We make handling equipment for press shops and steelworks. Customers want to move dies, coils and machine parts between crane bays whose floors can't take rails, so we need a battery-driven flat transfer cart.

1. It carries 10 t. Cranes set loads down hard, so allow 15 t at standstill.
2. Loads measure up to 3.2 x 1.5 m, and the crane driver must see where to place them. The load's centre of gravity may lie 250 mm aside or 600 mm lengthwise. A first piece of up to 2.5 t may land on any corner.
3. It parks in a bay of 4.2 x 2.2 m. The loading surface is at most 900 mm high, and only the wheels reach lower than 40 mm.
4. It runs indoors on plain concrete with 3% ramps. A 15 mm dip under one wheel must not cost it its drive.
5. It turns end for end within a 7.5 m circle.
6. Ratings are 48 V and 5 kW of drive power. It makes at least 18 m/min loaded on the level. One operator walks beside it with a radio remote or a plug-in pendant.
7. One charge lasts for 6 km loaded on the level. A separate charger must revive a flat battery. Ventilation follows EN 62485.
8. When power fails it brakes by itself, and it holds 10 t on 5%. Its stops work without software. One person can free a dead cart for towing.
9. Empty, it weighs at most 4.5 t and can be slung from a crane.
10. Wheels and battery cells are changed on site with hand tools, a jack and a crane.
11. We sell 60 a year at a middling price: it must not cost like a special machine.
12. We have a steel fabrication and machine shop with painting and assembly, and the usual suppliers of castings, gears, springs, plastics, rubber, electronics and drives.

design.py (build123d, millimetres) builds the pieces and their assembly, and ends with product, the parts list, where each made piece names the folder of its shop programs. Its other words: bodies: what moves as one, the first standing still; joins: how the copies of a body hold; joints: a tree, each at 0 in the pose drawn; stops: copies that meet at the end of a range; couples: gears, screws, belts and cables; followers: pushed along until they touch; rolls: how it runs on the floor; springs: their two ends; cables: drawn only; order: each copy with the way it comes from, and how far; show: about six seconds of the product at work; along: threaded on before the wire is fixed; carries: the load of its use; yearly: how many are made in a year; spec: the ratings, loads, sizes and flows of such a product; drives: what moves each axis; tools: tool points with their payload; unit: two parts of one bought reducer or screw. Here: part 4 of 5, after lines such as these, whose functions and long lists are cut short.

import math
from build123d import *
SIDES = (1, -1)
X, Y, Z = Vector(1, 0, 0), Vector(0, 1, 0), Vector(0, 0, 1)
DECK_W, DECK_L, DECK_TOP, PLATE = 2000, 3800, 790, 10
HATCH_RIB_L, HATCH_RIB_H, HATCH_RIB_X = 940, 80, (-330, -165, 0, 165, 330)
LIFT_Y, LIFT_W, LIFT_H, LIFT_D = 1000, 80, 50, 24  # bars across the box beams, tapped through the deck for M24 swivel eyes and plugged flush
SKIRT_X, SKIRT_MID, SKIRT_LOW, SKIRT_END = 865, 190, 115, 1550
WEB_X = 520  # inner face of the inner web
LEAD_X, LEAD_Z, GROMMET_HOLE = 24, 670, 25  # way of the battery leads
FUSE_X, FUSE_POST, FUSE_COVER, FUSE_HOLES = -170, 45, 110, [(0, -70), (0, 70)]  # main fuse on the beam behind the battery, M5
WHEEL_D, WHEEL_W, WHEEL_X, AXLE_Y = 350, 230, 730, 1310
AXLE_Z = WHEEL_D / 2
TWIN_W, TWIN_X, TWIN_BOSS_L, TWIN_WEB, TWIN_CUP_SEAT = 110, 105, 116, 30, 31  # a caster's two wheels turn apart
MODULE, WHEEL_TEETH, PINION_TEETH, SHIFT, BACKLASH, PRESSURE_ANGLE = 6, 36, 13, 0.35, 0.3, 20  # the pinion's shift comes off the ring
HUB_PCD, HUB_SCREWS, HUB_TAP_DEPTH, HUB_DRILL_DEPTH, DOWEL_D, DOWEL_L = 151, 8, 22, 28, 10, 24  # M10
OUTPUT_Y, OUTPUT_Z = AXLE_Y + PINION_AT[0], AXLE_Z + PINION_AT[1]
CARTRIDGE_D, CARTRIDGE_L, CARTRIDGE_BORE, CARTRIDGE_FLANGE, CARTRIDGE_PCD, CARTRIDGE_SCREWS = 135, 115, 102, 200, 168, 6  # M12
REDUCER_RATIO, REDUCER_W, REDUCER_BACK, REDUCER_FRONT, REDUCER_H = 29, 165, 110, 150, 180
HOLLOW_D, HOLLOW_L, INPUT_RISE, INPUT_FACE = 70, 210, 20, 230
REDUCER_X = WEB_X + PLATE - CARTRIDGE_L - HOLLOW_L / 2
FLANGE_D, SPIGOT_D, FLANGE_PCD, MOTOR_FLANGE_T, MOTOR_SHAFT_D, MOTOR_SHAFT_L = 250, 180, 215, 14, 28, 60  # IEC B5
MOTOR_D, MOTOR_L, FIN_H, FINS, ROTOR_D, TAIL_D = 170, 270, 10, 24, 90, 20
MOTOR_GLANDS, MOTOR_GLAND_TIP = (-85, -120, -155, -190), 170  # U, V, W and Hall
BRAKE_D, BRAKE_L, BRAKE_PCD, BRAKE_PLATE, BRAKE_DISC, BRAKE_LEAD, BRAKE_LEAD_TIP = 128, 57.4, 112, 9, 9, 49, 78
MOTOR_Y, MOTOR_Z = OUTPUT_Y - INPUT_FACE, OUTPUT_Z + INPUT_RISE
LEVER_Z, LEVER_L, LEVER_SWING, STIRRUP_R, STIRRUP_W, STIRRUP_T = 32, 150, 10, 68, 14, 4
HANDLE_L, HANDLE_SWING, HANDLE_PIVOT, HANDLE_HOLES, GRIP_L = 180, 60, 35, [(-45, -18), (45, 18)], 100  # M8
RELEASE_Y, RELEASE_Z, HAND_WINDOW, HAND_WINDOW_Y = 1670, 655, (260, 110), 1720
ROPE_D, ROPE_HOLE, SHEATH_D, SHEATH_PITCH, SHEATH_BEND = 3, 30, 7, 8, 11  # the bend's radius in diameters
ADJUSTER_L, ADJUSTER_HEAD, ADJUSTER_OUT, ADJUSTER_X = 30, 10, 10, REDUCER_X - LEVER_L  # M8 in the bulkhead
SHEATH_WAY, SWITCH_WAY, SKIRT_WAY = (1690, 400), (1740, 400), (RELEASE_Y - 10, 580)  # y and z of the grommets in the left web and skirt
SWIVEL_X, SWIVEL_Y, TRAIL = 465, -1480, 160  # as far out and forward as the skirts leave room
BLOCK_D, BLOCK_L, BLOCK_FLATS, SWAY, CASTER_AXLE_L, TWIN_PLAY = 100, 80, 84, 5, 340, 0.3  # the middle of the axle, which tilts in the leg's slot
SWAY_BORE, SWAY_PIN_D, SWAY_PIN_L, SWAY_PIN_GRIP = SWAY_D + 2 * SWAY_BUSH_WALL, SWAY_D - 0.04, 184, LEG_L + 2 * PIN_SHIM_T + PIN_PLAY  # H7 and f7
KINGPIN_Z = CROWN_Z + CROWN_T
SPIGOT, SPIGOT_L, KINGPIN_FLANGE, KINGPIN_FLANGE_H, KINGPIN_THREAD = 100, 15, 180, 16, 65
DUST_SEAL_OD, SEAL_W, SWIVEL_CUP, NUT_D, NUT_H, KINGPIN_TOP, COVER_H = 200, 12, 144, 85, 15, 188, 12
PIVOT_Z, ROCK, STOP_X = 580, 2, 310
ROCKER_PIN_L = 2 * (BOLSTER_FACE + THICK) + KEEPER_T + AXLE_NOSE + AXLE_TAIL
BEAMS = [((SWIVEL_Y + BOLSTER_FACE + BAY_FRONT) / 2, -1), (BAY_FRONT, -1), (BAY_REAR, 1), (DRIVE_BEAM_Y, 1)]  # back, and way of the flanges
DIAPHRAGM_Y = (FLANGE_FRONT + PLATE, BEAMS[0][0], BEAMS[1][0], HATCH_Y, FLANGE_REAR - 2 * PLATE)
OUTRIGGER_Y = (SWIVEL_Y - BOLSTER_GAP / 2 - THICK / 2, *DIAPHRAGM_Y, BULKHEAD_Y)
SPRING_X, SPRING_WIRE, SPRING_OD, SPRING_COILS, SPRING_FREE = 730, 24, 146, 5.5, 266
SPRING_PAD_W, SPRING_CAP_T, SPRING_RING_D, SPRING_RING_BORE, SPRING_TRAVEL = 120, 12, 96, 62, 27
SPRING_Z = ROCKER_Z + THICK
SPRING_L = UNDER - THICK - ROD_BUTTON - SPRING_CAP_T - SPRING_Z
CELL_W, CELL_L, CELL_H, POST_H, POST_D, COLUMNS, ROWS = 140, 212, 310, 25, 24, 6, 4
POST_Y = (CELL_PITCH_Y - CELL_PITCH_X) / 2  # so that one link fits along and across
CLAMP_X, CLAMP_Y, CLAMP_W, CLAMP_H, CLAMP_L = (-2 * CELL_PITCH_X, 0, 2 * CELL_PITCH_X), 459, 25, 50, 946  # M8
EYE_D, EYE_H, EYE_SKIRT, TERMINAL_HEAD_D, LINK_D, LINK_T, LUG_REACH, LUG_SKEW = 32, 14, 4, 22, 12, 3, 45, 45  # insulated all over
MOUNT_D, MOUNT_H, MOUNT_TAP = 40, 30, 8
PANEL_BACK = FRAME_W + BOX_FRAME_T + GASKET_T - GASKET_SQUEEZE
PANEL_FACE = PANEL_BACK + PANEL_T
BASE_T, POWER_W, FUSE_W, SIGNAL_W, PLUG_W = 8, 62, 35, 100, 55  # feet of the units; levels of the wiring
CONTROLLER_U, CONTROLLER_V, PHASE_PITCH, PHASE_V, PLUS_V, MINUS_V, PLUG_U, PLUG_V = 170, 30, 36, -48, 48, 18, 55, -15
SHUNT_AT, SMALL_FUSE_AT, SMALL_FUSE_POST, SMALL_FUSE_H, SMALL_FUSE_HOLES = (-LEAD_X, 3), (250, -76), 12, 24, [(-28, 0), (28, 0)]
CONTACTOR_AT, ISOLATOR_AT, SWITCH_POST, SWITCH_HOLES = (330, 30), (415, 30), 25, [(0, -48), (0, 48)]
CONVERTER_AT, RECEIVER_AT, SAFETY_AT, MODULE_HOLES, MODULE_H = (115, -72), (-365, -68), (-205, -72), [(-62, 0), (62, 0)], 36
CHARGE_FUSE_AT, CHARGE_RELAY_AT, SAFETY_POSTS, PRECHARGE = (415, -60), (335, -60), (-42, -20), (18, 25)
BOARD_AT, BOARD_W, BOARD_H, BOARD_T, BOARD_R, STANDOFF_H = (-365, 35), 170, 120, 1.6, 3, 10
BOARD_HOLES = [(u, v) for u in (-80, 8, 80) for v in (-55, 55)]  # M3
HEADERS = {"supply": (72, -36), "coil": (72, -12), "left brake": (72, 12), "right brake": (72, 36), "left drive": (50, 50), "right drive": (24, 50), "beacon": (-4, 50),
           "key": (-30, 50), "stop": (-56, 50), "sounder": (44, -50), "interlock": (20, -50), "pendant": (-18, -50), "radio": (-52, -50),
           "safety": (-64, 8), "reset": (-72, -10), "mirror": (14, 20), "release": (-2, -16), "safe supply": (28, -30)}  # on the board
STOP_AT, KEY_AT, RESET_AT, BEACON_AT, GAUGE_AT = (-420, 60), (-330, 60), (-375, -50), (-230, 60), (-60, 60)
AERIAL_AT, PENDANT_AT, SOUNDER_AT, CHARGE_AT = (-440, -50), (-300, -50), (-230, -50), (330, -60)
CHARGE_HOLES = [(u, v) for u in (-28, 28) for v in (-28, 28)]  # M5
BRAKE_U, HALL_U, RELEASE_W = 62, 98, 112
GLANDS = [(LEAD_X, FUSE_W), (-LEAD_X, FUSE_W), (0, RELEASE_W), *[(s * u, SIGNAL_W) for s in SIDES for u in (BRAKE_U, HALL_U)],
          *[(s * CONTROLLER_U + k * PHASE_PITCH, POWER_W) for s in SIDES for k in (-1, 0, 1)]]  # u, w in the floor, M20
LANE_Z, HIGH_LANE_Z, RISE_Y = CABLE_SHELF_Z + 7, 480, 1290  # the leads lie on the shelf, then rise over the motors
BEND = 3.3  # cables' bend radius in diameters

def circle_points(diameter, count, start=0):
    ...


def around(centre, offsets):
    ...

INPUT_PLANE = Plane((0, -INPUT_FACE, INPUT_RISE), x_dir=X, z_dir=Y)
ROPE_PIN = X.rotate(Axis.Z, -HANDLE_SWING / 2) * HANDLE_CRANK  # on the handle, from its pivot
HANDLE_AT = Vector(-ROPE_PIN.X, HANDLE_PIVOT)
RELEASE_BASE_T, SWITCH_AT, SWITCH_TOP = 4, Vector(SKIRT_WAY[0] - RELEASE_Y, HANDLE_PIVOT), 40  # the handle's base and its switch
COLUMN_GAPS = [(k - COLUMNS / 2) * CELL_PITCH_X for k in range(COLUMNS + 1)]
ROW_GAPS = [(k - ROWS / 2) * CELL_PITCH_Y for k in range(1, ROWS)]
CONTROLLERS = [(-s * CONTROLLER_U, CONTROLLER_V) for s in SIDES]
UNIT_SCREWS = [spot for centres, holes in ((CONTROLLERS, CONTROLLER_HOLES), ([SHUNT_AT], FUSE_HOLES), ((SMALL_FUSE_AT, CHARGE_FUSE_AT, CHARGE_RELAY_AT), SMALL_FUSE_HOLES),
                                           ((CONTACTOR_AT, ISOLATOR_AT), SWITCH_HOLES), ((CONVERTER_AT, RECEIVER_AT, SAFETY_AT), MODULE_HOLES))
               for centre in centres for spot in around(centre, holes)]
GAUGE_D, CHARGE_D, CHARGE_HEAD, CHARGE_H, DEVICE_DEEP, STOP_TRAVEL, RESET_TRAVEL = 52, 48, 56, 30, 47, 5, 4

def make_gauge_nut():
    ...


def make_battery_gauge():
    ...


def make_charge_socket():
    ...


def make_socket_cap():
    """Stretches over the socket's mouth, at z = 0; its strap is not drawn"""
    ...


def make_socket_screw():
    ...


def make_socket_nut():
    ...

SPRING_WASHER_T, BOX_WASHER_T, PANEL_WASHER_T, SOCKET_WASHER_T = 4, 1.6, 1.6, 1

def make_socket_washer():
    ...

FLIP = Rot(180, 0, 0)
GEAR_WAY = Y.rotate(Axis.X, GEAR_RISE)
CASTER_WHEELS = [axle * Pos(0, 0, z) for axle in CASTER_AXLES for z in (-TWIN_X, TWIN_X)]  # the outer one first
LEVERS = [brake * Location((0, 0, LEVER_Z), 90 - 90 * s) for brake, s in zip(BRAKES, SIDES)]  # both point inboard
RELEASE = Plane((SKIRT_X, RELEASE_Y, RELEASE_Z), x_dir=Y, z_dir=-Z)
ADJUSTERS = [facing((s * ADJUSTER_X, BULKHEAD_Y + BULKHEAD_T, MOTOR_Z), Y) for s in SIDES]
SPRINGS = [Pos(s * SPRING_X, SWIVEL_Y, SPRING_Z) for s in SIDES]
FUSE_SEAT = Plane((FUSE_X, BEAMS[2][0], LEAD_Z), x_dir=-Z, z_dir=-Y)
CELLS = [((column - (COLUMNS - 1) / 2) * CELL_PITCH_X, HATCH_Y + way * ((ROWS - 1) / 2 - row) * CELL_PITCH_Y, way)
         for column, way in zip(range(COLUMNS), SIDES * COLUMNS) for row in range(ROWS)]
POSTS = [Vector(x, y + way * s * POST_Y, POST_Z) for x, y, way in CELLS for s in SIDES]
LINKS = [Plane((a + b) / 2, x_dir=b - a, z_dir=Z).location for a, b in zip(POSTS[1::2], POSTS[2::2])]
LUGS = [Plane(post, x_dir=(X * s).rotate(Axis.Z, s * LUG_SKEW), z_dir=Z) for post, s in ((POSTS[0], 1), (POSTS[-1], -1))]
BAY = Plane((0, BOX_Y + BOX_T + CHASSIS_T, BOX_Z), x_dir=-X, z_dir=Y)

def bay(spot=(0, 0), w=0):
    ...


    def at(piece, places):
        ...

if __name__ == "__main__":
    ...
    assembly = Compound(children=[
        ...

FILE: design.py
        bay(GAUGE_AT, PANEL_FACE) * make_battery_gauge(),  # Battery gauge-1
        bay(GAUGE_AT, PANEL_BACK) * make_gauge_nut(),  # Gauge nut-1
        bay(CHARGE_AT, PANEL_FACE) * make_charge_socket(),  # Charge socket-1
        bay(CHARGE_AT, PANEL_FACE + CHARGE_H) * make_socket_cap(),  # Socket cap-1
        *at(make_socket_washer(), [bay(spot, PANEL_FACE + BASE_T) for spot in around(CHARGE_AT, CHARGE_HOLES)]),  # Socket washer
        *at(make_socket_screw(), [bay(spot, PANEL_FACE + BASE_T + SOCKET_WASHER_T) for spot in around(CHARGE_AT, CHARGE_HOLES)]),  # Socket screw
        *at(make_socket_nut(), [bay(spot, PANEL_BACK) * FLIP for spot in around(CHARGE_AT, CHARGE_HOLES)]),  # Socket nut
    ])


# ---------------------------------------------------------------- product

def copies(name, first, last=None):
    return [f"{name}-{k}" for k in range(first, (last or first) + 1)]


def share(k, **counts):
    """The k-th set, from 0, of pieces that come so many to a set."""
    return [copy for name, count in counts.items() for copy in copies(name.replace("_", " "), k * count + 1, (k + 1) * count)]


def made(material, finish, *names):
    return {name: {"folder": name.lower().replace(" ", "_"), "material": material, "finish": finish} for name in names}


def bought(unit, material, finish, grams, threads=()):
    return {"bought": unit, "material": material, "finish": finish, "grams": grams, "threads": list(threads)}


def thread(d, pitch, start, end, male=False):
    return {"male": male, "d": d, "pitch": pitch, "from": list(start), "to": list(end)}


def joined(kind, firsts, seconds):
    """Each of the firsts to each of the seconds."""
    return [[a, b, kind] for a in firsts for b in seconds]


def paired(kind, firsts, seconds):
    return [[a, b, kind] for a, b in zip(firsts, seconds)]


def hinge(name, on, at, axis, **more):
    return {"name": name, "type": "hinge", "on": on, "moves": name, "at": list(at), "axis": list(axis), **more}


def slide(name, on, at, axis, travel):
    return {**hinge(name, on, at, axis, range=[0, travel]), "type": "slide"}


def put(names, way, travel):
    return {"put": names, "from": list(way), "travel": travel}


def group(name, first, *steps):
    return {"group": name, "steps": [{"put": first}, *steps]}


def cable(d, finish, *corners, bend=BEND):
    """A lead along straight runs, with each corner rounded."""
    points = [Vector(corner) for corner in corners]
    ways = [(b - a).normalized() for a, b in zip(points, points[1:])]
    through = [(points[0], ways[0])]
    for point, before, after in zip(points[1:], ways, ways[1:]):
        cut = bend * d * math.tan(math.radians(before.get_angle(after)) / 2)
        through += [(point - before * cut, before), (point + after * cut, after)]
    through.append((points[-1], ways[-1]))
    return {"d": d, "finish": finish, "through": [["frame", list(point), list(way)] for point, way in through]}


def inside(spot, w, du=0, dv=0):
    return BAY.from_local_coords((spot[0] + du, spot[1] + dv, w))


def header(name):
    """Where a lead leaves the control board: its spot in the box and its level."""
    return around(BOARD_AT, [HEADERS[name]])[0], STANDOFF_H + BOARD_T


def terminal(unit, du, dv, w):
    return around(unit, [(du, dv)])[0], w


def box_lead(start, end, level, *via, d=4, finish="grey plastic"):
    """Straight out of one terminal to its wiring level, across the box, and straight onto the other."""
    return cable(d, finish, inside(*start), *[inside(spot, level) for spot in (start[0], *via, end[0])], inside(*end))


def out_of_box(u, w):
    """Down through a gland to the level of the cable shelf."""
    top = inside((u, 0), w)
    return Vector(top.X, top.Y, LANE_Z)


def lug_lead(lug, reach):
    """The mouth of a lug's barrel, and a point straight on from it."""
    return [lug.from_local_coords((LUG_REACH + along, 0, EYE_H / 2)) for along in (0, reach)]


def battery_run(s):
    """From the battery's bay through both rear cross beams, down to the shelf and under its gland."""
    x, lane, drop = s * LEAD_X, BEAMS[2][0] - 50, BEAMS[3][0] + 130
    return [(x, lane, LEAD_Z), (x, drop, LEAD_Z), (x, drop, LANE_Z), out_of_box(-x, FUSE_W)]


def motor_leads(s, name):
    """Three phases, the Hall cable and the brake cable of one side."""
    controller = (-s * CONTROLLER_U, CONTROLLER_V)

    def run(u, w, along, tip):
        x, y = s * REDUCER_X, MOTOR_Y + along
        return [out_of_box(-s * u, w), (s * u, RISE_Y, LANE_Z), (s * u, RISE_Y, HIGH_LANE_Z), (s * u, y, HIGH_LANE_Z), (x, y, HIGH_LANE_Z), (x, y, MOTOR_Z + tip)]

    phases = [cable(9, "orange rubber", inside((-s * u, CONTROLLER_V + PHASE_V), POWER_W), *run(u, POWER_W, along, MOTOR_GLAND_TIP))
              for u, along in zip((CONTROLLER_U + PHASE_PITCH, CONTROLLER_U, CONTROLLER_U - PHASE_PITCH), MOTOR_GLANDS)]
    hall = cable(7, GREY_LEAD, inside(controller, PLUG_W, PLUG_U, PLUG_V), inside(controller, SIGNAL_W, PLUG_U, PLUG_V), inside((-s * HALL_U, -70), SIGNAL_W),
                 *run(HALL_U, SIGNAL_W, MOTOR_GLANDS[3], MOTOR_GLAND_TIP))
    spot, w = header(name + " brake")
    brake = cable(7, BLACK_LEAD, inside(spot, w), inside(spot, SIGNAL_W), inside((-s * BRAKE_U, spot[1]), SIGNAL_W),
                  *run(BRAKE_U, SIGNAL_W, -MOTOR_L - BRAKE_LEAD, BRAKE_LEAD_TIP))
    return [*phases, hall, brake]


def release_lead():
    """From the control board, through its gland and two grommets, to the switch on the release handle."""
    (spot, w), gland, switch = header("release"), inside((0, 0), RELEASE_W), RELEASE.from_local_coords(SWITCH_AT + Z * SWITCH_TOP)
    level = SWITCH_WAY[1] - 20
    return cable(7, GREY_LEAD, inside(spot, w), inside(spot, RELEASE_W), inside((0, spot[1]), RELEASE_W), (0, gland.Y, level), (WEB_X - 150, gland.Y, level),
                 (WEB_X - 50, *SWITCH_WAY), (WEB_X + 80, *SWITCH_WAY), (SKIRT_X - 80, *SKIRT_WAY), (switch.X, *SKIRT_WAY), switch)


def bowden(side, s, lever, adjuster):
    """A sheath from the adjuster, under the control box and up inside the left beam to the handle's base; and the rope in it, from the brake's lever to the handle."""
    start, (y, z), shift = (adjuster * Pos(0, 0, ADJUSTER_OUT + ADJUSTER_HEAD)).position, SHEATH_WAY, -s * SHEATH_PITCH / 2
    run = [(x, y + shift, level) for x, level in ((start.X, MOTOR_Z), (WEB_X - 220, MOTOR_Z), (WEB_X - 100, z), (WEB_X + 120, z))]
    sheath = cable(SHEATH_D, BLACK_LEAD, start, *run, *[(x, RELEASE_Y + shift, RELEASE_Z) for x in (SKIRT_X - 140, SKIRT_X)], bend=SHEATH_BEND)
    eye, pin = (lever * Pos(0, LEVER_L)).position, RELEASE.from_local_coords(HANDLE_AT + ROPE_PIN)
    return [sheath, {"d": ROPE_D, "finish": "zinc steel", "through": [[f"{side} brake lever", list(eye), list(Y)], *sheath["through"], ["release handle", list(pin), list(X)]]}]


def beam_steps(k, s):
    """One box beam, which is bored by itself, while a straight spindle reaches both of its sides."""
    outward = X * s
    return group(f"beam {k}", share(k, Inner_web=1), put([GEAR_PLATES[k]], -outward, 30), put(share(k, Bottom_flange=1), outward, 30),
                 put(share(k, Diaphragm=len(DIAPHRAGM_Y), Wheel_rib=2, Lifting_bar=2), Z, 650), put(share(k, Guard_lid=1), outward, 350), put(share(k, Guard_tongue=1), outward, 280),
                 put(share(k, Skirt=1), outward, 100), put(share(k, Axle_plate=1), outward, 100), put(share(k, Shear_bar=2, Outrigger=len(OUTRIGGER_Y)), outward, 150))


def wheel_steps(kind, k, inward, tyre, spacers=()):
    """A wheel is built on the bench: tyre, then bearings and spacers from both ends."""
    steps = [put(tyre, inward, 280)]
    for end, way in zip((2 * k + 1, 2 * k + 2), (inward, -inward)):
        steps.append(put([f"{kind} outer ring-{end}", f"{kind} inner ring-{end}"], way, 80))
    return steps + [put([name], way, 60) for name, way in zip(spacers, (inward, -inward))]


def kept(k, pin, way, travel):
    return [put([pin], way, travel), {"put": share(k, Keeper=1), "path": [list(Z * 15), list(way * 150)]}, put(share(k, Keeper_bolt=2), way, 60)]


def caster_steps(k, s):
    """The fork takes its axle from below, and then a wheel from each side."""
    twins, pin_ends = list(zip((2 * k, 2 * k + 1), (X * s, X * -s))), list(zip((2 * k, 2 * k + 1), (Y, -Y)))
    return [
        *[group(f"twin {n}", share(n, Caster_hub=1), *wheel_steps("Caster", n, X * -s, share(n, Caster_tyre=1, Caster_band=1))) for n, _ in twins],
        group(f"pendulum {k}", share(k, Caster_axle=1), *[put(share(n, Pendulum_bush=1), way, 40) for n, way in pin_ends]),
        group(f"swivel {k}", share(k, Swivel_housing=1), put(share(k, Caster_plate=1), Z, 160), put(share(k, Grease_nipple=1), Y, 80),
              put(share(k, Lower_cup=1, Lower_rollers=1, Lower_cone=1), -Z, 80), put(share(k, Dust_seal=1), -Z, 40)),
        group(f"fork {k}", share(k, Fork_crown=1), put(share(k, Kingpin=1), Z, 40), put(share(k, Fork_leg=1), -Z, 60), put([f"@pendulum {k}"], -Z, 120),
              put(share(k, Pendulum_pin=1), Y, SWAY_PIN_L + 20), *[put([name], way, 20) for n, way in pin_ends for name in share(n, Pin_shim=1, Pin_circlip=1)],
              *[put([name], way, travel) for n, way in twins for name, travel in ((f"@twin {n}", 150), (f"Shim-{n + 3}", 20), (f"Axle circlip-{n + 1}", 20))]),
        group(f"plunger {k}", share(k, Spring_rod=1), put(share(k, Spring_cap=1), Z, 30), put(share(k + 2, Spring_ring=1), -Z, 320))]


def rocker_steps(k):
    """One caster, and one nest of springs, which a press holds down while its nut goes on."""
    return [put([f"@swivel {k}"], -Z, 160), put(share(k, Caster_bolt=4), -Z, 120), put([f"@fork {k}"], -Z, 250),
            put(share(k, Bearing_cup=1, Bearing_rollers=1, Bearing_cone=1), Z, 140), put(share(k, Kingpin_nut=1), Z, 140), put(share(k, Swivel_cover=1), Z, 120),
            put(share(k, Inner_spring=1), Z, 200), put(share(k, Rocker_spring=1), Z, 240), put([f"@plunger {k}"], Z, 320), put(share(k, Spring_washer=1), -Z, 60), put(share(k, Spring_nut=1), -Z, 60)]


def drive_steps(k, s):
    """Wheel, pinion and guard of one side."""
    outward = X * s
    return [
        group(f"drive wheel {k}", share(k, Wheel_hub=1), *wheel_steps("Wheel", k, -outward, share(k, Tyre=1, Tyre_band=1), share(k, Long_spacer=1, Short_spacer=1)),
              put(share(k, Dowel=2), -outward, 110), put(share(k, Gear_ring=1), -outward, 110), put(share(k, Hub_screw=HUB_SCREWS), -outward, 110)),
        put([f"@drive wheel {k}"], -Z, 400), *kept(k, f"Drive axle-{k + 1}", outward, 540),
        group(f"pinion {k}", share(k, Pinion_shaft=1), put(share(2 * k, Pinion_outer_ring=1, Pinion_inner_ring=1), -outward, 350), put(share(k, Pinion_sleeve=1), -outward, 320),
              put(share(k, Pinion_housing=1), -outward, 350), put(share(2 * k + 1, Pinion_outer_ring=1, Pinion_inner_ring=1), -outward, 270), put(share(k, Shaft_key=1), -GEAR_WAY, 100)),
        {"put": [f"@pinion {k}"], "path": [list(outward * -120), list(Z * -400)]},
        {"put": share(k, Housing_screw=CARTRIDGE_SCREWS), "path": [list(outward * -320), list(Z * -400)]},
        group(f"guard {k}", share(k, Guard_foot=1), put(share(k, Guard_rim=1), outward, 30), put(share(k, Guard_side=1), outward, 30), put(share(k + 3, Grease_nipple=1), Y, 60)),
        put([f"@guard {k}"], -Z, 350), {"put": share(k, Guard_screw=2), "path": [list(outward * -50), list(Z * -250)]}]


def motor_steps(k, s):
    outward = X * s
    return [
        group(f"gear motor {k}", share(k, Reducer_housing=1, Reducer_output=1, Reducer_input=1), put(share(k, Motor_stator=1, Motor_rotor=1, Hall_board=1), -Y, 90),
              put(share(k, Motor_screw=4), -Y, 300), put(share(k, Brake_body=1, Brake_disc=1, Brake_lever=1), -Y, 60), put(share(k, Brake_screw=3), -Y, 100)),
        {"put": [f"@gear motor {k}"], "path": [list(outward * -(HOLLOW_L + 5)), list(Z * -600)]},
        *[{"put": share(k, **{name: 1}), "path": [list(outward * -travel), list(Z * -600)]} for name, travel in (("End_washer", 50), ("Shaft_bolt", 70), ("Arm_bolt", 180))]]


S235, S355, ALLOY = "mild steel S235", "structural steel S355", "alloy steel 42CrMo4"
YELLOW, BLUE, BLACK, GREY = "#f9b710 paint", "#0d58a8 paint", "black paint", "light grey paint"
RED_LEAD, BLACK_LEAD, GREY_LEAD = "red rubber", "black rubber", "grey plastic"
TYRE, TWIN_TYRE = (f"press-on polyurethane tyre 350 x {width} x 280 on a steel band, 95 Shore A, {more}" for width, more in ((WHEEL_W, "5300 kg"), (TWIN_W, "2500 kg")))
WHEEL_BEARING, PINION_BEARING = (f"sealed spherical roller bearing {size}" for size in ("22214-2RS, 70 x 125 x 38", "22212-2RS, 60 x 110 x 34"))
CASTER_BEARING = "sealed deep-groove ball bearing 6214-2RS, 70 x 125 x 24"
TAPER_BEARING = "single-row tapered roller bearing 70 x 125 x 26.25, series 302"
LOWER_BEARING = "single-row tapered roller bearing 100 x 180 x 37, series 302"
REDUCER = "shaft-mounted helical-bevel reducer 29:1, 1550 N m, hollow shaft 50 H7, IEC 100 B5 input, with torque arm"
MOTOR = "brushless DC motor 48 V 2.5 kW 1500 rpm, 16 N m rated and 40 N m peak, with Hall sensors, IEC 100 B5, IP54"
BRAKE = "spring-applied brake 16 N m, 24 V 30 W, bore 20, with hand release"
RELEASE_UNIT = "hold-to-release hand lever with return spring and no catch, for two Bowden cables, 26 mm of pull, with NC interlock switch"
STOP = "mushroom emergency stop switch, 22 mm mount, latching, 2 NC contacts, 10 A"
KEY_SWITCH = "key-operated cam switch, 22 mm mount, radio, off and pendant, 7 NO contacts, 10 A at 48 V DC"
RESET = "push button, 22 mm mount, momentary, flush, 1 NO contact, 10 A"
M22 = [thread(22, 1.5, (0, 0, 0), (0, 0, -13), male=True)]
NAMES = ("left", "right")
RATIO = REDUCER_RATIO * WHEEL_TEETH / PINION_TEETH
MOTOR_TORQUE, MOTOR_PEAK, MOTOR_RPM, EFFICIENCY, PAYLOAD = 16, 40, 1500, 0.9, 10000
DECKS = ["Front deck-1", "Rear deck-1"]
DEVICE_BACK, POST_TOP, MODULE_TOP = PANEL_FACE - DEVICE_DEEP, POWER_W + 5, MODULE_H + 5
LEVELS = (75, 82, 90, 122, 132, 140)  # of the control wiring, under and over the signal cables that leave the box
FUSED_PLUS, FUSE_INLET = (terminal(SMALL_FUSE_AT, s * SMALL_FUSE_POST, 0, SMALL_FUSE_H + 5) for s in SIDES)
TWINS = [(f"{side} {place} caster", side) for side in NAMES for place in ("outer", "inner")]
SWITCHED_PLUS, SHUNT_OUT = terminal(ISOLATOR_AT, 0, -SWITCH_POST, POST_TOP), terminal(SHUNT_AT, 0, FUSE_POST, POST_TOP)
CHARGE_FUSED, CHARGE_INLET = (terminal(CHARGE_FUSE_AT, -s * SMALL_FUSE_POST, 0, SMALL_FUSE_H + 5) for s in SIDES)
RELAY_IN, RELAY_OUT = (terminal(CHARGE_RELAY_AT, s * SMALL_FUSE_POST, -10, MODULE_TOP) for s in SIDES)
KEYED_PLUS = terminal(CONVERTER_AT, 35, 0, MODULE_TOP)
GEAR_PLATES, BANDS = ["Left gear plate-1", "Right gear plate-1"], ["Left band-1", "Side band-1"]
CROSS_BEAMS, BAY_BEAMS = share(0, Cross_beam=2, Rear_beam=2), ["Cross beam-2", "Rear beam-1"]
SIDE_PACKERS, INNER_PACKERS = ["Long packer-1", f"Long packer-{len(COLUMN_GAPS)}"], copies("Long packer", 2, COLUMNS)

product = {
    "name": "Trackless battery transfer cart, 10 t",
    "yearly": 60,
    "pieces": {
        **made(S235, YELLOW, "Front deck", "Rear deck", "Hatch", "Hatch rib", "Stake", "Stake cap", "Side band", "Left band", "Front plate", "Rear plate"),
        **made(S235, BLUE, "Apron", "Rear apron", "Outrigger", "Skirt", "Inner web", "Bottom flange", "Diaphragm", "Wheel rib", "Cross beam", "Rear beam", "Bay rib", "Nose rib",
               "Tail rib", "Tail beam", "Towing plate", "Hatch ledge", "Rocker stop", "Spring pad", "Spring cap", "Spring ring", "Bulkhead", "Torque bracket", "Shear bar", "Keeper",
               "Cable shelf", "Guard lid", "Guard tongue"),
        **made(S355, BLUE, "Lifting bar", "Bolster", "Axle plate", "Bearing plate", "Left gear plate", "Right gear plate", "Rocker base", "Rocker cheek", "Rocker top",
               "Pivot tube", "Spring rod"),
        **made(S355, BLACK, "Fork crown", "Fork leg", "Kingpin", "Swivel housing", "Caster plate", "Pinion housing"),
        **made(S235, BLACK, "Battery tray", "Tray side", "Tray rib", "Clamp bar", "Guard rim", "Guard side", "Guard foot"),
        **made(S235, "zinc steel", "End washer"),
        **made("ductile iron", BLACK, "Wheel hub", "Caster hub"),
        **made("steel C45", "blackened steel", "Long spacer", "Short spacer", "Pinion sleeve"),
        **made(ALLOY, BLUE, "Drive axle"),
        **made(ALLOY, "blackened steel", "Caster axle", "Pendulum pin", "Rocker pin", "Gear ring", "Pinion shaft"),
        **made("spring steel", BLACK, "Rocker spring", "Inner spring"),
        **made("phosphor bronze", "bronze", "Pivot bush"),
        **made("steel DC01", GREY, "Box shell", "Box end", "Control panel"),
        **made(S235, GREY, "Box frame"),
        **made("PP", "light grey plastic", "Long packer", "Cross packer", "End packer"),
        **made("foam", "black rubber", "Panel gasket"),  # closed-cell EPDM
        **made("aluminium 6061-T6", "aluminium", "Mounting plate"),
        **made("FR4", "green plastic", "Control board"),
        "Reflector": bought("self-adhesive reflector 200 x 60, red", "acrylic", "#f01c14 plastic", 40),
        "Lifting plug": bought("flush threaded plug M24 x 10 with hexagon socket, steel", "steel", "zinc steel", 31, [thread(LIFT_D, 3, (0, 0, 0), (0, 0, -PLATE), male=True)]),
        "Tyre": bought(TYRE, "TPU", "#8f7338 rubber", 7000),
        "Tyre band": bought(TYRE, S355, BLACK, 16400),
        "Caster tyre": bought(TWIN_TYRE, "TPU", "#8f7338 rubber", 3350),
        "Caster band": bought(TWIN_TYRE, S355, BLACK, 7850),
        "Shim": bought("shim ring 70 x 90 x 2, steel, DIN 988", "steel", "bright steel", 39),
        "Pendulum bush": bought("flanged composite bush 35 x 39 x 26, flange 47", "mild steel strip with sintered bronze and PTFE lining", "tin-plated steel", 53),
        "Pin shim": bought("shim ring 35 x 45 x 1, steel, DIN 988", "steel", "bright steel", 5),
        "Pin circlip": bought("shaft circlip DIN 471 35 x 1.5, groove 33 x 1.6", "spring steel", "blackened steel", 4),

        "Axle circlip": bought("shaft circlip DIN 471 70 x 2.5, groove 67 x 2.65", "spring steel", "blackened steel", 22),
        "Bearing cup": bought(TAPER_BEARING, "bearing steel 100Cr6", "ground steel", 412),
        "Bearing rollers": bought(TAPER_BEARING, "bearing steel 100Cr6", "ground steel", 310),
        "Bearing cone": bought(TAPER_BEARING, "bearing steel 100Cr6", "ground steel", 528),
        **{f"{kind} {ring} ring": bought(unit, "bearing steel 100Cr6", "ground steel", grams) for kind, unit, weights in (
            ("Wheel", WHEEL_BEARING, (1200, 600)), ("Caster", CASTER_BEARING, (730, 370)), ("Pinion", PINION_BEARING, (850, 450))) for ring, grams in zip(("outer", "inner"), weights)},
        "Shaft key": bought("parallel key DIN6885 A 14 x 9 x 160, steel C45", "steel C45", "bright steel", 155),
        "Reducer housing": bought(REDUCER, "cast iron", "#5d6f7c paint", 48000, [
            thread(12, 1.75, INPUT_PLANE.from_local_coords((x, y, 0)), INPUT_PLANE.from_local_coords((x, y, 18))) for x, y in circle_points(FLANGE_PCD, 4, 45)]),
        "Reducer output": bought(REDUCER, "case-hardening steel 16MnCr5", "ground steel", 10000),
        "Reducer input": bought(REDUCER, "case-hardening steel 16MnCr5", "ground steel", 1600),
        "Motor stator": bought(MOTOR, "aluminium frame, wound steel core", "#2b2f33 paint", 19000,
                               [thread(6, 1, (x, y, -MOTOR_L), (x, y, 15 - MOTOR_L)) for x, y in circle_points(BRAKE_PCD, 3, 60)]),
        "Motor rotor": bought(MOTOR, "steel", "bright steel", 9000),
        "Hall board": bought(MOTOR, "FR4", "green plastic", 20),
        "Brake body": bought(BRAKE, S235, "zinc steel", 3200),
        "Brake disc": bought(BRAKE, "steel hub, aluminium disc with linings", "dark grey paint", 255),
        "Brake lever": bought(BRAKE, S235, "zinc steel", 160),
        "Release base": bought(RELEASE_UNIT, S235, "zinc steel", 420),
        "Release handle": bought(RELEASE_UNIT, S235, "red paint", 380),
        "Cable adjuster": bought("Bowden cable adjuster M8 x 30, for a 7 mm sheath", "steel", "zinc steel", 18, [thread(8, 1.25, (0, 0, 0), (0, 0, -ADJUSTER_L), male=True)]),
        "Lower cup": bought(LOWER_BEARING, "bearing steel 100Cr6", "ground steel", 1200),
        "Lower rollers": bought(LOWER_BEARING, "bearing steel 100Cr6", "ground steel", 900),
        "Lower cone": bought(LOWER_BEARING, "bearing steel 100Cr6", "ground steel", 1550),
        "Dust seal": bought("rotary shaft seal 180 x 200 x 12, type A, NBR", "rubber NBR", "black rubber", 160),
        "Kingpin nut": bought("slotted lock nut KMK 13, M65 x 2, with locking insert", "steel", "blackened steel", 240, [thread(KINGPIN_THREAD, 2, (0, 0, 0), (0, 0, NUT_H))]),
        "Swivel cover": bought("bore end cover 125 x 12, rubber-covered steel", "rubber NBR", "black rubber", 130),
        "Grease nipple": bought("grease nipple M10x1, DIN 71412 A, straight", "steel", "zinc steel", 6, [thread(10, 1, (0, 0, 0), (0, 0, -5.5), male=True)]),
        "Cell": bought("sealed lead-acid cell 2 V 330 Ah, 212 x 140 x 335, M8 terminals", "PP", "#3f8f4a plastic", 22000,
                       [thread(8, 1.25, (0, s * POST_Y, CELL_H + POST_H), (0, s * POST_Y, CELL_H + POST_H - 16)) for s in SIDES]),
        "Clamp pad": bought("self-adhesive closed-cell EPDM sponge strip 25 x 6, firm", "foam", "black rubber", 30),
        "Cell link": bought("flexible cell connector 35 mm2, 145 between centres, for M8 posts, insulated all over", "copper in TPE", "black rubber", 110),
        "Terminal bolt": bought("battery terminal bolt M8 x 16 with insulated sealing head", "steel", "black plastic", 18, [thread(8, 1.25, (0, 0, -2.5), (0, 0, -16), male=True)]),
        "Tray bolt": bought("hex flange bolt M10 x 20, class 8.8, serrated, DIN 6921", "steel", "zinc steel", 28, [thread(10, 1.5, (0, 0, -3), (0, 0, -20), male=True)]),
        "Panel spacer": bought("aluminium round spacer M6 x 4, plain, outside 10", "aluminium 6061-T6", "aluminium", 0.5),
        "Cable lug": bought("battery end terminal 35 mm2, for an M8 post, insulated all over", "copper in TPE", "black rubber", 45),
        "Grommet": bought("snap-in rubber cable bush for a 25 mm hole, bore 16, 10 mm plate", "rubber EPDM", "black rubber", 8),
        "Rubber mount": bought("rubber buffer mount 40 x 30 M8, stud 23 mm and tapped hole", "rubber NR", "black rubber", 87,
                               [thread(8, 1.25, (0, 0, 0), (0, 0, -23), male=True), thread(8, 1.25, (0, 0, MOUNT_H), (0, 0, MOUNT_H - MOUNT_TAP))]),
        "Cable gland": bought("nylon screw gland M20 x 1.5 for 7 to 13 mm cable", "PA6", "black plastic", 12, [thread(20, 1.5, (0, 0, 0), (0, 0, -9), male=True)]),
        "Gland nut": bought("locknut M20 x 1.5, nylon", "PA6", "black plastic", 2, [thread(20, 1.5, (0, 0, 0), (0, 0, 6))]),
        "Motor controller": bought("brushless motor controller 48 V, 80 A rated, 150 A peak, Hall input, enable input, RS-485", "aluminium A380", "black anodised aluminium", 1900),
        "Main fuse": bought("sealed, ignition-protected ANL fuse 200 A 80 V DC in its covered holder", "bakelite", "black plastic", 180),
        "Control fuse": bought("blade fuse 10 A 80 V DC in its holder", "PA6", "black plastic", 35),
        "Charge fuse": bought("MIDI fuse 50 A 70 V DC in its holder", "PA6", "black plastic", 45),
        "Charge relay": bought("DC relay 80 A 80 V, 1 NO contact, coil 24 V 3 W with suppressor", "PA6", "black plastic", 150),
        "Safety relay": bought("two-channel safety relay 24 V 2 W, category 3, 2 force-guided NO outputs of 6 A, monitored reset", "PA6", "yellow plastic", 210),
        "Shunt": bought("shunt 200 A 75 mV on its base", "brass", "brass", 220),
        "Contactor": bought("DC main contactor 200 A 48 V, coil 24 V 12 W, with mirror contact and separately fed precharge resistor", "bakelite", "black plastic", 640),
        "Isolator": bought("battery isolator switch 250 A 80 V DC with door shaft", "PA6-GF30", "dark grey plastic", 520),
        "Converter": bought("isolated DC converter 48 V to 24 V, 10 A, with delayed cut-off under 44 V", "aluminium A380", "aluminium", 450),
        "Radio receiver": bought("industrial radio remote receiver 24 V, RS-485, with two stop relays", "ABS", "orange plastic", 300),
        "Standoff": bought("male-female hexagon standoff M3 x 10 + 6, 5.5 across flats, brass", "brass", "brass", 2,
                           [thread(3, 0.5, (0, 0, 0), (0, 0, -6), male=True), thread(3, 0.5, (0, 0, STANDOFF_H), (0, 0, STANDOFF_H - 6))]),
        "Stop body": bought(STOP, "PA6", "yellow plastic", 14, M22),
        "Stop head": bought(STOP, "PA6", "red plastic", 14),
        "Stop contacts": bought(STOP, "PA6", "grey plastic", 28),
        "Key switch body": bought(KEY_SWITCH, "PA6", "black plastic", 12, M22),
        "Lock barrel": bought(KEY_SWITCH, "zinc", "chrome", 24),
        "Key contacts": bought(KEY_SWITCH, "PA6", "grey plastic", 31),
        "Reset body": bought(RESET, "PA6", "black plastic", 12, M22),
        "Reset head": bought(RESET, "PA6", "blue plastic", 3),
        "Reset contacts": bought(RESET, "PA6", "grey plastic", 19),
        "Beacon": bought("flashing LED beacon 24 V 3 W, 60 mm, 22 mm mount", "PC", "orange plastic", 70, M22),
        "Aerial": bought("stub aerial 433 MHz, 22 mm mount", "ABS", "black plastic", 40, M22),
        "Pendant socket": bought("keyed panel socket 10 pins, 22 mm, IP67", "zinc", "zinc", 45, M22),
        "Sounder": bought("panel buzzer 24 V 1 W, 90 dB, 22 mm", "ABS", "black plastic", 25, M22),
        "Isolator handle": bought("door-coupled rotary handle for an 8 mm shaft, 22 mm mount", "PA6", "red plastic", 70, M22),
        "Panel nut": bought("ring nut M22 x 1.5", "PA6", "grey plastic", 3, [thread(22, 1.5, (0, 0, 0), (0, 0, -6))]),
        "Battery gauge": bought("battery gauge 48 V 2 mA with shunt input, 52 mm", "ABS", "black plastic", 90, [thread(GAUGE_D, 1.5, (0, 0, 0), (0, 0, -13), male=True)]),
        "Gauge nut": bought("ring nut M52 x 1.5", "PA6", "grey plastic", 6, [thread(GAUGE_D, 1.5, (0, 0, 0), (0, 0, -6))]),
        "Charge socket": bought("keyed DC charging socket 80 V 50 A with two pilot pins and an NC interlock contact", "PA6", "dark grey plastic", 160),
        "Socket cap": bought("push-on rubber cap for a 56 mm socket", "rubber EPDM", "black rubber", 18),
        # Housing screws and hub screws are class 10.9, on bare faces. Screws in tapped holes of frame, wheels, drives and mounts go in with threadlocker, which is not listed as a join
        **{name: {"bought": size} for name, size in {
            "Keeper bolt": "ISO4017 M12x30", "Arm bolt": "ISO4017 M20x80", "Shaft bolt": "ISO4017 M16x40", "Housing screw": "ISO4762 M12x35", "Caster bolt": "ISO4017 M20x45",
            "Guard screw": "ISO4017 M8x40", "Hub screw": "ISO4762 M10x70", "Motor screw": "ISO4762 M12x30", "Brake screw": "ISO4762 M6x70", "Clamp screw": "ISO4762 M8x35",
            "Shelf screw": "ISO4762 M8x16", "Release screw": "ISO4762 M8x16", "Box screw": "ISO4762 M8x20", "Unit screw": "ISO4762 M5x16", "Fuse screw": "ISO4762 M5x16",
            "Socket screw": "ISO4762 M5x20", "Board screw": "ISO4762 M3x6", "Panel screw": "ISO7380 M6x16", "Hatch plug": "ISO4026 M12x10", "Clamp nut": "ISO7040 M8",
            "Socket nut": "ISO7040 M5", "Spring nut": "ISO7040 M24", "Spring washer": "ISO7089 M24", "Box washer": "ISO7089 M8", "Panel washer": "NYLON M6",
            "Socket washer": "NYLON M5", "Adjuster nut": "ISO4035 M8", "Dowel": "ISO2338 10x24"}.items()},
    },
    "bodies": {
        "frame": [],
        "stop button": ["Stop head-1"],
        "reset button": ["Reset head-1"],
        "key switch": ["Lock barrel-1"],
        "release handle": ["Release handle-1"],
        "rocker": ["Rocker base-1", "Rocker top-1", "Pivot tube-1", *share(
            0, Rocker_cheek=2, Pivot_bush=2, Caster_plate=2, Caster_bolt=8, Swivel_housing=2, Swivel_cover=2, Bearing_cup=2, Bearing_rollers=2, Lower_cup=2, Lower_rollers=2,
            Dust_seal=2, Grease_nipple=3, Rocker_spring=2, Inner_spring=2, Spring_ring=2)],
        **{name: body for k, side in enumerate(NAMES) for name, body in {
            f"{side} wheel": share(k, Wheel_hub=1, Tyre=1, Tyre_band=1, Wheel_outer_ring=2, Gear_ring=1, Dowel=2, Hub_screw=HUB_SCREWS),
            f"{side} pinion": share(k, Reducer_output=1, Pinion_shaft=1, Pinion_inner_ring=2, Pinion_sleeve=1, Shaft_key=1, End_washer=1, Shaft_bolt=1),
            f"{side} rotor": share(k, Motor_rotor=1, Reducer_input=1, Brake_disc=1),
            f"{side} brake lever": share(k, Brake_lever=1),
            f"{side} plunger": [*share(k, Spring_rod=1, Spring_cap=1, Spring_washer=1, Spring_nut=1), *share(k + 2, Spring_ring=1)],
            f"{side} swivel": share(k, Fork_crown=1, Fork_leg=1, Kingpin=1, Kingpin_nut=1, Lower_cone=1, Bearing_cone=1, Pendulum_pin=1, Pin_shim=2, Pin_circlip=2),
            f"{side} pendulum": [*share(k, Caster_axle=1, Pendulum_bush=2, Caster_inner_ring=4, Axle_circlip=2), *share(k + 1, Shim=2)]}.items()},
        **{name: share(k, Caster_hub=1, Caster_tyre=1, Caster_band=1, Caster_outer_ring=2) for k, (name, _) in enumerate(TWINS)},
    },
    # All welds are MAG: fillets, but for the deck's cross seam, the stake caps and the aprons' upper edges, which are butt welds dressed flush.
    # Box beams, cradle, rocker and swivel housings are each bored once their own welds are done; the kingpin is welded from below, away from its seats.
    # Dowels (m6), seals and covers are pressed in but drawn without their oversize
    "joins": [
        *joined("weld", copies("Inner web", 1, 2), [*CROSS_BEAMS, "Bulkhead-1", "Bolster-1", "Tail beam-1", "Rear plate-1", *DECKS]),
        *joined("weld", copies("Skirt", 1, 2), [*copies("Bolster", 1, 2), "Apron-1", "Rear apron-1", "Front plate-1", "Rear plate-1", *DECKS]),
        *joined("weld", BANDS, ["Front plate-1", "Rear plate-1", *DECKS]),
        *[join for k in (0, 1) for join in (
            *joined("weld", share(k, Inner_web=1, Skirt=1), share(k, Bottom_flange=1, Diaphragm=len(DIAPHRAGM_Y), Wheel_rib=2, Lifting_bar=2)),
            *joined("weld", share(k, Skirt=1), share(k, Outrigger=len(OUTRIGGER_Y), Axle_plate=1, Shear_bar=2)),
            *joined("weld", [BANDS[k]], share(k, Outrigger=len(OUTRIGGER_Y))),
            *joined("weld", [GEAR_PLATES[k]], [*share(k, Inner_web=1), "Rear beam-2"]),
            *joined("weld", share(k, Torque_bracket=1), ["Bulkhead-1", "Rear deck-1"]),
            *joined("weld", share(k, Tail_rib=1), ["Bulkhead-1", "Tail beam-1", "Rear deck-1"]),
            *joined("weld", share(k, Hatch_ledge=1), [*BAY_BEAMS, "Rear deck-1"]),
            *joined("weld", share(k, Spring_pad=1), [*copies("Bolster", 1, 2), "Front deck-1"]),
            *joined("weld", share(k, Spring_cap=1), [*share(k, Spring_rod=1), *share(k + 2, Spring_ring=1)]),
            *joined("weld", share(k, Guard_lid=1), share(k, Inner_web=1, Guard_tongue=1)),
            *joined("weld", share(k, Guard_rim=1), share(k, Guard_foot=1, Guard_side=1)),
            *joined("weld", share(k, Cross_beam=1), share(k, Bay_rib=2)),
            *joined("weld", share(k, Fork_crown=1), share(k, Kingpin=1, Fork_leg=1)),
            *joined("press", share(k, Caster_axle=1), share(k, Pendulum_bush=2)),
            *joined("snap", share(k, Caster_axle=1), share(k, Axle_circlip=2)),
            *joined("snap", share(k, Pendulum_pin=1), share(k, Pin_circlip=2)),
            *joined("press", share(k, Wheel_hub=1), share(k, Dowel=2, Tyre_band=1, Wheel_outer_ring=2)),
            *joined("press", share(k, Pinion_shaft=1), share(k, Pinion_inner_ring=2)),
            *joined("press", share(k, Pinion_housing=1), share(k, Pinion_outer_ring=2)),
            *joined("press", share(k, Swivel_housing=1), share(k, Dust_seal=1, Swivel_cover=1, Bearing_cup=1, Lower_cup=1)),
            *joined("press", share(k, Kingpin=1), share(k, Lower_cone=1)))],
        *joined("weld", ["Bolster-1"], [*copies("Bay rib", 1, 2), *copies("Rocker stop", 1, 2), "Bearing plate-1", "Front deck-1"]),
        *joined("weld", ["Bolster-2"], [*copies("Nose rib", 1, 4), *copies("Rocker stop", 1, 2), "Bearing plate-2", "Towing plate-1", "Front deck-1"]),
        *joined("weld", ["Cross beam-1"], [*copies("Bay rib", 3, 4), "Front deck-1"]),
        *joined("weld", ["Front plate-1"], [*copies("Nose rib", 1, 4), "Apron-1", "Towing plate-1", "Front deck-1"]),
        *joined("weld", ["Rear plate-1"], ["Rear apron-1", "Tail beam-1", "Rear deck-1"]),
        *joined("weld", ["Rear deck-1"], ["Bulkhead-1", "Tail beam-1"]),
        *joined("weld", ["Front deck-1"], ["Cross beam-2", "Rear deck-1", *copies("Stake", 1, 2)]),
        *joined("weld", ["Rear deck-1"], [*copies("Rear beam", 1, 2), *copies("Stake", 3, 4)]),
        *paired("weld", copies("Stake", 1, 4), copies("Stake cap", 1, 4)),
        *joined("weld", ["Hatch-1"], copies("Hatch rib", 1, len(HATCH_RIB_X))),
        *joined("rests", ["Hatch-1"], [*BAY_BEAMS, *copies("Hatch ledge", 1, 2)]),
        *joined("rests", share(0, Long_packer=len(COLUMN_GAPS), Cross_packer=len(ROW_GAPS)), ["Battery tray-1"]),
        *joined("glue", ["Front plate-1"], copies("Reflector", 1, 2)),
        *joined("glue", ["Rear plate-1"], copies("Reflector", 3, 4)),
        *paired("glue", copies("Clamp bar", 1, 3), copies("Clamp pad", 1, 3)),
        *[join for k in range(len(TWINS)) for join in joined("press", share(k, Caster_hub=1), share(k, Caster_band=1, Caster_outer_ring=2))],
        *paired("weld", copies("Swivel housing", 1, 2), copies("Caster plate", 1, 2)),
        *joined("weld", copies("Rocker cheek", 1, 2), ["Rocker base-1", "Rocker top-1", "Pivot tube-1"]),
        *joined("weld", ["Rocker base-1"], copies("Spring ring", 1, 2)),
        *joined("press", ["Pivot tube-1"], copies("Pivot bush", 1, 2)),
        *joined("weld", ["Battery tray-1"], share(0, Tray_side=2, Tray_rib=2)),
        *joined("weld", ["Box shell-1", "Box frame-1"], copies("Box end", 1, 2)),
        ["Box shell-1", "Box frame-1", "weld"],
        ["Charge socket-1", "Socket cap-1", "press"],
    ],
    "joints": [
        # The rocker follows an uneven floor against its springs, and each caster's axle follows it freely.
        hinge("rocker", "frame", (0, SWIVEL_Y, PIVOT_Z), Y, range=[-ROCK, ROCK]),
        *[joint for side, s in zip(NAMES, SIDES) for joint in (
            hinge(f"{side} wheel", "frame", (s * WHEEL_X, AXLE_Y, AXLE_Z), X),
            hinge(f"{side} pinion", "frame", (s * REDUCER_X, OUTPUT_Y, OUTPUT_Z), X),
            hinge(f"{side} rotor", "frame", (s * REDUCER_X, MOTOR_Y, MOTOR_Z), Y),
            hinge(f"{side} brake lever", "frame", (s * REDUCER_X, MOTOR_Y - MOTOR_L - LEVER_Z, MOTOR_Z), Z * -s, range=[0, LEVER_SWING]),
            slide(f"{side} plunger", "rocker", (s * SPRING_X, SWIVEL_Y, SPRING_Z), -Z, SPRING_TRAVEL),
            hinge(f"{side} swivel", "rocker", (s * SWIVEL_X, SWIVEL_Y, KINGPIN_Z), Z),
            hinge(f"{side} pendulum", f"{side} swivel", (s * SWIVEL_X, SWIVEL_Y + TRAIL, AXLE_Z), Y, range=[-SWAY, SWAY]))],
        hinge("release handle", "frame", RELEASE.from_local_coords(HANDLE_AT), RELEASE.z_dir, range=[0, HANDLE_SWING], holds_by="hand"),
        *[hinge(name, f"{side} pendulum", wheel.position, X) for (name, side), wheel in zip(TWINS, CASTER_WHEELS)],
        hinge("key switch", "frame", inside(KEY_AT, PANEL_FACE), Y, range=[-45, 45], holds_by=["Lock barrel-1", "Key switch body-1"]),  # radio, off, pendant
        # The stop button latches when pushed, and is released by a twist that has no joint here
        slide("stop button", "frame", inside(STOP_AT, PANEL_FACE), -Y, STOP_TRAVEL),
        slide("reset button", "frame", inside(RESET_AT, PANEL_FACE), -Y, RESET_TRAVEL),
    ],
    "stops": [stop for k, (side, s) in enumerate(zip(NAMES, SIDES)) for stop in (
        {"joint": "rocker", "at": -s * ROCK, "between": ["Rocker top-1", f"Rocker stop-{k + 1}"]},
        *[{"joint": f"{side} pendulum", "at": t * SWAY, "between": share(k, Caster_axle=1, Fork_leg=1)} for t in SIDES],
        {"joint": f"{side} plunger", "at": 0, "between": [f"Spring washer-{k + 1}", "Rocker base-1"]},
        {"joint": f"{side} plunger", "at": SPRING_TRAVEL, "between": [f"Spring rod-{k + 1}", "Rocker base-1"]})],
    "followers": [{"joint": f"{side} plunger", "between": share(k, Spring_rod=1, Spring_pad=1), "toward": -1} for k, side in enumerate(NAMES)],
    "springs": [{"copy": f"{name}-{k + 1}", "from": ["rocker", list(seat.position + Z * rise)], "to": [f"{side} plunger", list(seat.position + Z * (SPRING_L - rise))]}
                for name, rise in (("Rocker spring", 0), ("Inner spring", SPRING_CAP_T)) for k, (side, seat) in enumerate(zip(NAMES, SPRINGS))],
    "couples": [couple for k, side in enumerate(NAMES) for couple in (
        {"follows": f"{side} pinion", "drive": f"{side} wheel", "between": share(k, Pinion_shaft=1, Gear_ring=1), "ratio": -WHEEL_TEETH / PINION_TEETH},
        {"follows": f"{side} rotor", "drive": f"{side} pinion", "ratio": REDUCER_RATIO, "between": share(k, Reducer_input=1, Reducer_output=1), "unit": True},
        {"follows": f"{side} brake lever", "drive": "release handle", "ratio": LEVER_SWING / HANDLE_SWING, "cable": True})],
    "drives": [{"joint": f"{side} wheel", "by": share(k, Motor_stator=1, Motor_rotor=1), "rated": math.floor(MOTOR_TORQUE * RATIO * EFFICIENCY / 50) * 50,
                "peak": math.floor(MOTOR_PEAK * RATIO * EFFICIENCY / 50) * 50, "speed": round(MOTOR_RPM * 6 / RATIO), "brake": True} for k, side in enumerate(NAMES)],
    "rolls": {"along": list(-Y), "wheels": [*[[f"{side} wheel", f"Tyre-{k + 1}"] for k, side in enumerate(NAMES)],
                                            *[[name, f"Caster tyre-{k + 1}"] for k, (name, _) in enumerate(TWINS)]]},
    "tools": [{"on": "Hatch-1", "at": [0, 0, DECK_TOP], "payload_kg": PAYLOAD}],  # the middle of a load that is spread over the deck, not borne by the hatch alone
    "carries": [{"on": DECKS, "newtons": 9.81 * PAYLOAD}],
    # Rails, none of them tied to the frame:
    #   48 V: 24 cells, 330 Ah; 120 A rated, 160 A peak on 35 mm2. Plus: 200 A fuse beside the battery, isolator, contactor, both controllers. Minus: shunt, both controllers.
    #   24 V: converter, 10 A, fed behind the isolator through the 10 A control fuse and the key, as is the controllers' precharge; 3.5 A drawn, through the control board's 7.5 A fuse.
    #   With the key off only the gauge draws, 2 mA; with the key left on, the converter cuts off at 44 V.
    #   5 V: regulator on the control board, 40 mA, for its microcontroller and RS-485 driver. Each controller feeds its motor's Hall sensors.
    # Consumers:
    #   Motors, 60 A rated and 150 A peak each, the peak at walking pace only: their controller, three leads of 16 mm2. Hall sensors: the controller's Hall plug, five cores.
    #   Brakes, 1.25 A each: a MOSFET on the board behind the safety relay's first output, two cores. Contactor coil, 0.5 A: likewise. Controllers' enable: its second output.
    #   Each of the three coils empties into a 48 V suppressor of its own, so it drops at once, whichever of MOSFET and relay opens.
    #   Safety relay: each of its two channels runs through a contact of the stop button, of the key switch, and of the stop of radio or pendant, whichever the key selects.
    #   It is fed through the charge interlock and the release handle's switch, and closes again only by the reset button, in series with the contactor's mirror contact.
    #   Controllers and radio receiver: RS-485 from the board. Pendant: five keys and its stop, ten cores. Beacon, sounder: a MOSFET each.
    #   Gauge: both ends of the shunt, and the control fuse.
    #   Charge socket, 40 A from a separate charger on 10 mm2: isolator, 50 A charge fuse, and the charge relay. The charger's own 24 V closes that through the pilot pins, two cores,
    #   so a flat battery charges too, and the socket is dead without a plug.
    # On the control board only plugs with the same pin-out are alike; the others differ in series or pin count.
    # Leads end in lugs or plugs and are tied to the cable shelf, and those to the panel have 300 mm of slack to open it; only the battery's lugs are drawn
    "cables": [
        cable(12, RED_LEAD, *lug_lead(LUGS[0], 15), *[FUSE_SEAT.from_local_coords((0, along, FUSE_W)) for along in (-FUSE_COVER, -FUSE_COVER / 2)]),
        cable(12, RED_LEAD, FUSE_SEAT.from_local_coords((0, FUSE_COVER / 2, FUSE_W)), *battery_run(-1), inside((LEAD_X, 110), FUSE_W),
              inside((ISOLATOR_AT[0] - 20, 110), POWER_W), inside(ISOLATOR_AT, POWER_W, 0, SWITCH_POST)),
        cable(12, BLACK_LEAD, *lug_lead(LUGS[1], 45), *battery_run(1), inside(SHUNT_AT, FUSE_W, 0, -FUSE_POST)),
        cable(12, RED_LEAD, inside(ISOLATOR_AT, POWER_W, 0, -SWITCH_POST), inside(CONTACTOR_AT, POWER_W, 0, -SWITCH_POST)),
        cable(12, RED_LEAD, inside(CONTACTOR_AT, POWER_W, 0, SWITCH_POST), inside(CONTROLLERS[1], POWER_W, 0, PLUS_V)),
        cable(9, RED_LEAD, *[inside(controller, POWER_W, 0, PLUS_V) for controller in CONTROLLERS]),
        *[cable(9, BLACK_LEAD, inside(SHUNT_AT, POWER_W, 0, FUSE_POST), inside(controller, POWER_W, 0, MINUS_V)) for controller in CONTROLLERS],
        *[lead for s, side in zip(SIDES, NAMES) for lead in motor_leads(s, side)],
        release_lead(), *[part for ends in zip(NAMES, SIDES, LEVERS, ADJUSTERS) for part in bowden(*ends)],
        box_lead(SWITCHED_PLUS, CHARGE_INLET, LEVELS[2], d=6, finish=RED_LEAD),
        box_lead(CHARGE_FUSED, RELAY_IN, POWER_W, d=6, finish=RED_LEAD),
        cable(6, RED_LEAD, inside(*RELAY_OUT), inside(CHARGE_AT, DEVICE_BACK, -11, -4)),
        box_lead(terminal(CHARGE_AT, 11, -4, DEVICE_BACK), SHUNT_OUT, LEVELS[3], (341, -110), (SHUNT_AT[0], -110), d=6, finish=BLACK_LEAD),
        cable(6, RED_LEAD, inside(CONTACTOR_AT, POWER_W, 0, -SWITCH_POST), inside((FUSE_INLET[0][0], -30), POWER_W), inside(FUSE_INLET[0], POWER_W), inside(*FUSE_INLET)),
        box_lead(FUSED_PLUS, terminal(KEY_AT, 5, -8, DEVICE_BACK), LEVELS[5], (FUSED_PLUS[0][0], 30), (-285, 30), finish=RED_LEAD),
        box_lead(KEYED_PLUS, terminal(KEY_AT, -5, -14, DEVICE_BACK), LEVELS[5], (KEYED_PLUS[0][0], 20), (-290, 20), finish=RED_LEAD),
        box_lead(KEYED_PLUS, terminal(CONTACTOR_AT, *PRECHARGE, PLUG_W), LEVELS[2], finish=RED_LEAD),
        box_lead(terminal(CONTROLLERS[1], 0, MINUS_V, POST_TOP), terminal(CONVERTER_AT, 0, 0, MODULE_TOP), LEVELS[2], finish=BLACK_LEAD),
        box_lead(header("supply"), terminal(CONVERTER_AT, -35, 0, MODULE_TOP), LEVELS[0], (-260, -20), (40, -20), d=6),
        box_lead(header("coil"), terminal(CONTACTOR_AT, -15, 0, PLUG_W), LEVELS[0], (-260, 30)),
        box_lead(header("mirror"), terminal(CONTACTOR_AT, 15, 0, PLUG_W), LEVELS[3], (-310, 95), (345, 95)),
        box_lead(header("left drive"), terminal(CONTROLLERS[0], -PLUG_U, PLUG_V, PLUG_W), LEVELS[1], (-260, 85)),
        box_lead(header("right drive"), terminal(CONTROLLERS[1], -PLUG_U, PLUG_V, PLUG_W), LEVELS[1], (-320, 102), (70, 102)),
        box_lead(header("beacon"), (BEACON_AT, DEVICE_BACK), LEVELS[4], (-350, 110), (-250, 110)),
        box_lead(header("stop"), terminal(STOP_AT, 0, -14, DEVICE_BACK), LEVELS[3]),
        box_lead(header("key"), terminal(KEY_AT, 0, 14, DEVICE_BACK), LEVELS[4], (-370, 60), d=6),
        box_lead(header("reset"), terminal(RESET_AT, 0, 14, DEVICE_BACK), LEVELS[4]),
        box_lead(header("safety"), terminal(SAFETY_AT, SAFETY_POSTS[0], 0, MODULE_TOP), LEVELS[0], (-390, -35), (-290, -45), d=6),
        box_lead(header("safe supply"), terminal(SAFETY_AT, SAFETY_POSTS[1], 0, MODULE_TOP), LEVELS[2], d=6),
        box_lead(header("sounder"), (SOUNDER_AT, DEVICE_BACK), LEVELS[3]),
        box_lead(header("pendant"), (PENDANT_AT, DEVICE_BACK), LEVELS[3], (-345, -45), d=6),
        box_lead(header("interlock"), terminal(CHARGE_AT, 0, 14, DEVICE_BACK), LEVELS[4], (-320, 5), (290, 5)),
        cable(4, GREY_LEAD, inside(CHARGE_RELAY_AT, PLUG_W, 0, 12), inside(CHARGE_AT, DEVICE_BACK, 0, -18)),
        box_lead(header("radio"), terminal(RECEIVER_AT, 35, 0, MODULE_TOP), POWER_W, d=6),
        box_lead(terminal(RECEIVER_AT, -35, 0, MODULE_TOP), (AERIAL_AT, DEVICE_BACK), LEVELS[1], finish=BLACK_LEAD),
        box_lead(FUSED_PLUS, terminal(GAUGE_AT, -15, 0, DEVICE_BACK), LEVELS[1], (FUSED_PLUS[0][0], -20), (-75, -20), finish=RED_LEAD),
        box_lead(SHUNT_OUT, terminal(GAUGE_AT, 0, 0, DEVICE_BACK), LEVELS[2], finish=BLACK_LEAD),
        box_lead(terminal(SHUNT_AT, 0, -FUSE_POST, FUSE_W + 5), terminal(GAUGE_AT, 15, -12, DEVICE_BACK), LEVELS[2]),
    ],
    "order": [
        *[beam_steps(k, s) for k, s in enumerate(SIDES)],
        # The rocker's cradle is likewise bored by itself, from both ends.
        group("cradle", ["Bolster-1"], put(["Bearing plate-1"], Y, 30), put(share(0, Rocker_stop=2, Spring_pad=2), -Y, 100), put(["Bolster-2"], -Y, 100), put(["Bearing plate-2"], -Y, 100)),
        {"put": ["@beam 0"]},
        put([*CROSS_BEAMS, "Bulkhead-1"], -X, 100), put(copies("Bay rib", 1, 4), -X, 1200), put(["@cradle"], Z, 350), put(["@beam 1"], -X, 400),
        put(copies("Torque bracket", 1, 2), Z, 350), put(copies("Hatch ledge", 1, 2), Z, 120), put(copies("Tail rib", 1, 2), Z, 100), put(["Tail beam-1"], Y, 100),
        put([*copies("Nose rib", 1, 4), "Towing plate-1"], -Y, 100), *[put([band], X * s, 100) for band, s in zip(BANDS, SIDES)],
        put(["Apron-1"], -Y, 100), put(["Rear apron-1"], Y, 100), put(["Front plate-1"], -Y, 100), put(["Rear plate-1"], Y, 100),
        put(["Front deck-1"], Z, 100), put(["Rear deck-1"], Z, 100), put(copies("Stake", 1, 4), Z, 100), put(copies("Stake cap", 1, 4), Z, 50),

        *[step for k, s in enumerate(SIDES) for step in caster_steps(k, s)],
        group("rocker", ["Rocker base-1"], put(copies("Rocker cheek", 1, 2), Z, 50), put(["Pivot tube-1"], Y, 350), put(["Rocker top-1"], Z, 50),
              put(["Pivot bush-1"], Y, 60), put(["Pivot bush-2"], -Y, 60), put(["Grease nipple-3"], -Z, 80),
              put(copies("Spring ring", 1, 2), Z, 200), *rocker_steps(0), *rocker_steps(1)),
        put(["@rocker"], -Z, 800), put(copies("Shim", 1, 2), -Z, 600),
        {"put": ["Rocker pin-1"], "path": [list(Y * (ROCKER_PIN_L + 5)), list(Z * -600)]},
        {"put": ["Keeper-3"], "path": [list(Z * 15), list(Y * 60), list(Z * -700)]},
        {"put": copies("Keeper bolt", 5, 6), "path": [list(Y * 80), list(Z * -700)]},
        group("tray", ["Battery tray-1"], put(copies("Tray side", 1, 2), Z, 350), put(copies("Tray rib", 1, 2), -Z, 50),
              put(copies("End packer", 1, 2), Z, 350), put(SIDE_PACKERS, Z, 350), put(copies("Cross packer", 1, len(ROW_GAPS)), Z, 350)),
        put(["@tray"], -Z, 600), put(copies("Tray bolt", 1, 8), -Z, 550),
        *[step for steps in (drive_steps, motor_steps) for k, s in enumerate(SIDES) for step in steps(k, s)],
        put(["Cable shelf-1"], Y, 600), put(copies("Shelf screw", 1, 3), Y, 320),
        put(["Release base-1", "Release handle-1"], X, 150), put(copies("Release screw", 1, 2), X, 150),
        put(copies("Adjuster nut", 1, 2), Y, 320), put(copies("Cable adjuster", 1, 2), Y, 320),
        {"put": copies("Grommet", 1, 4), "path": [list(Y * -40), list(Z * -100)]},
        put(copies("Grommet", 5, 6), -X, 100), {"put": ["Grommet-7"], "path": [list(X * 40), list(Z * -100)]},
        {"put": ["Main fuse-1"], "path": [list(Y * -40), list(Z * 200)]}, {"put": copies("Fuse screw", 1, 2), "path": [list(Y * -60), list(Z * 200)]},

        *[{"put": share(column, Cell=ROWS), "path": [list(X * s * CELL_W / 4), list(Z * 600)]} for column, s in ((0, 1), (COLUMNS - 1, -1))],
        put(INNER_PACKERS, Z, 600), put(copies("Cell", ROWS + 1, len(CELLS) - ROWS), Z, 600),
        *[step for k in range(len(CLAMP_X)) for step in (group(f"clamp {k}", share(k, Clamp_bar=1), put(share(k, Clamp_pad=1), -Z, 20)), put([f"@clamp {k}"], Z, 250))],
        put(copies("Clamp screw", 1, 6), Z, 250), put(copies("Clamp nut", 1, 6), -Z, 400),
        put(share(0, Cell_link=len(LINKS), Cable_lug=2), Z, 200), put(copies("Terminal bolt", 1, len(POSTS)), Z, 200),

        put(copies("Rubber mount", 1, 4), Y, 320),
        group("box", ["Box shell-1"], put(["Box end-1"], X, 30), put(["Box end-2"], -X, 30), put(["Box frame-1"], Y, 30)),

        put(["@box"], Y, 280), put(copies("Cable gland", 1, len(GLANDS)), -Z, 100), {"put": copies("Gland nut", 1, len(GLANDS)), "path": [list(Z * 30), list(Y * 240)]},
        group("switchgear", ["Mounting plate-1"],
              put(share(0, Motor_controller=2, Control_fuse=1, Charge_fuse=1, Charge_relay=1, Shunt=1, Contactor=1, Isolator=1, Converter=1, Radio_receiver=1, Safety_relay=1,
                        Standoff=len(BOARD_HOLES)), Y, 30),
              put(copies("Unit screw", 1, len(UNIT_SCREWS)), Y, 200), put(["Control board-1"], Y, 200), put(copies("Board screw", 1, len(BOARD_HOLES)), Y, 200)),
        put(["@switchgear"], Y, 260), put(copies("Box washer", 1, 4), Y, 280), put(copies("Box screw", 1, 4), Y, 280),
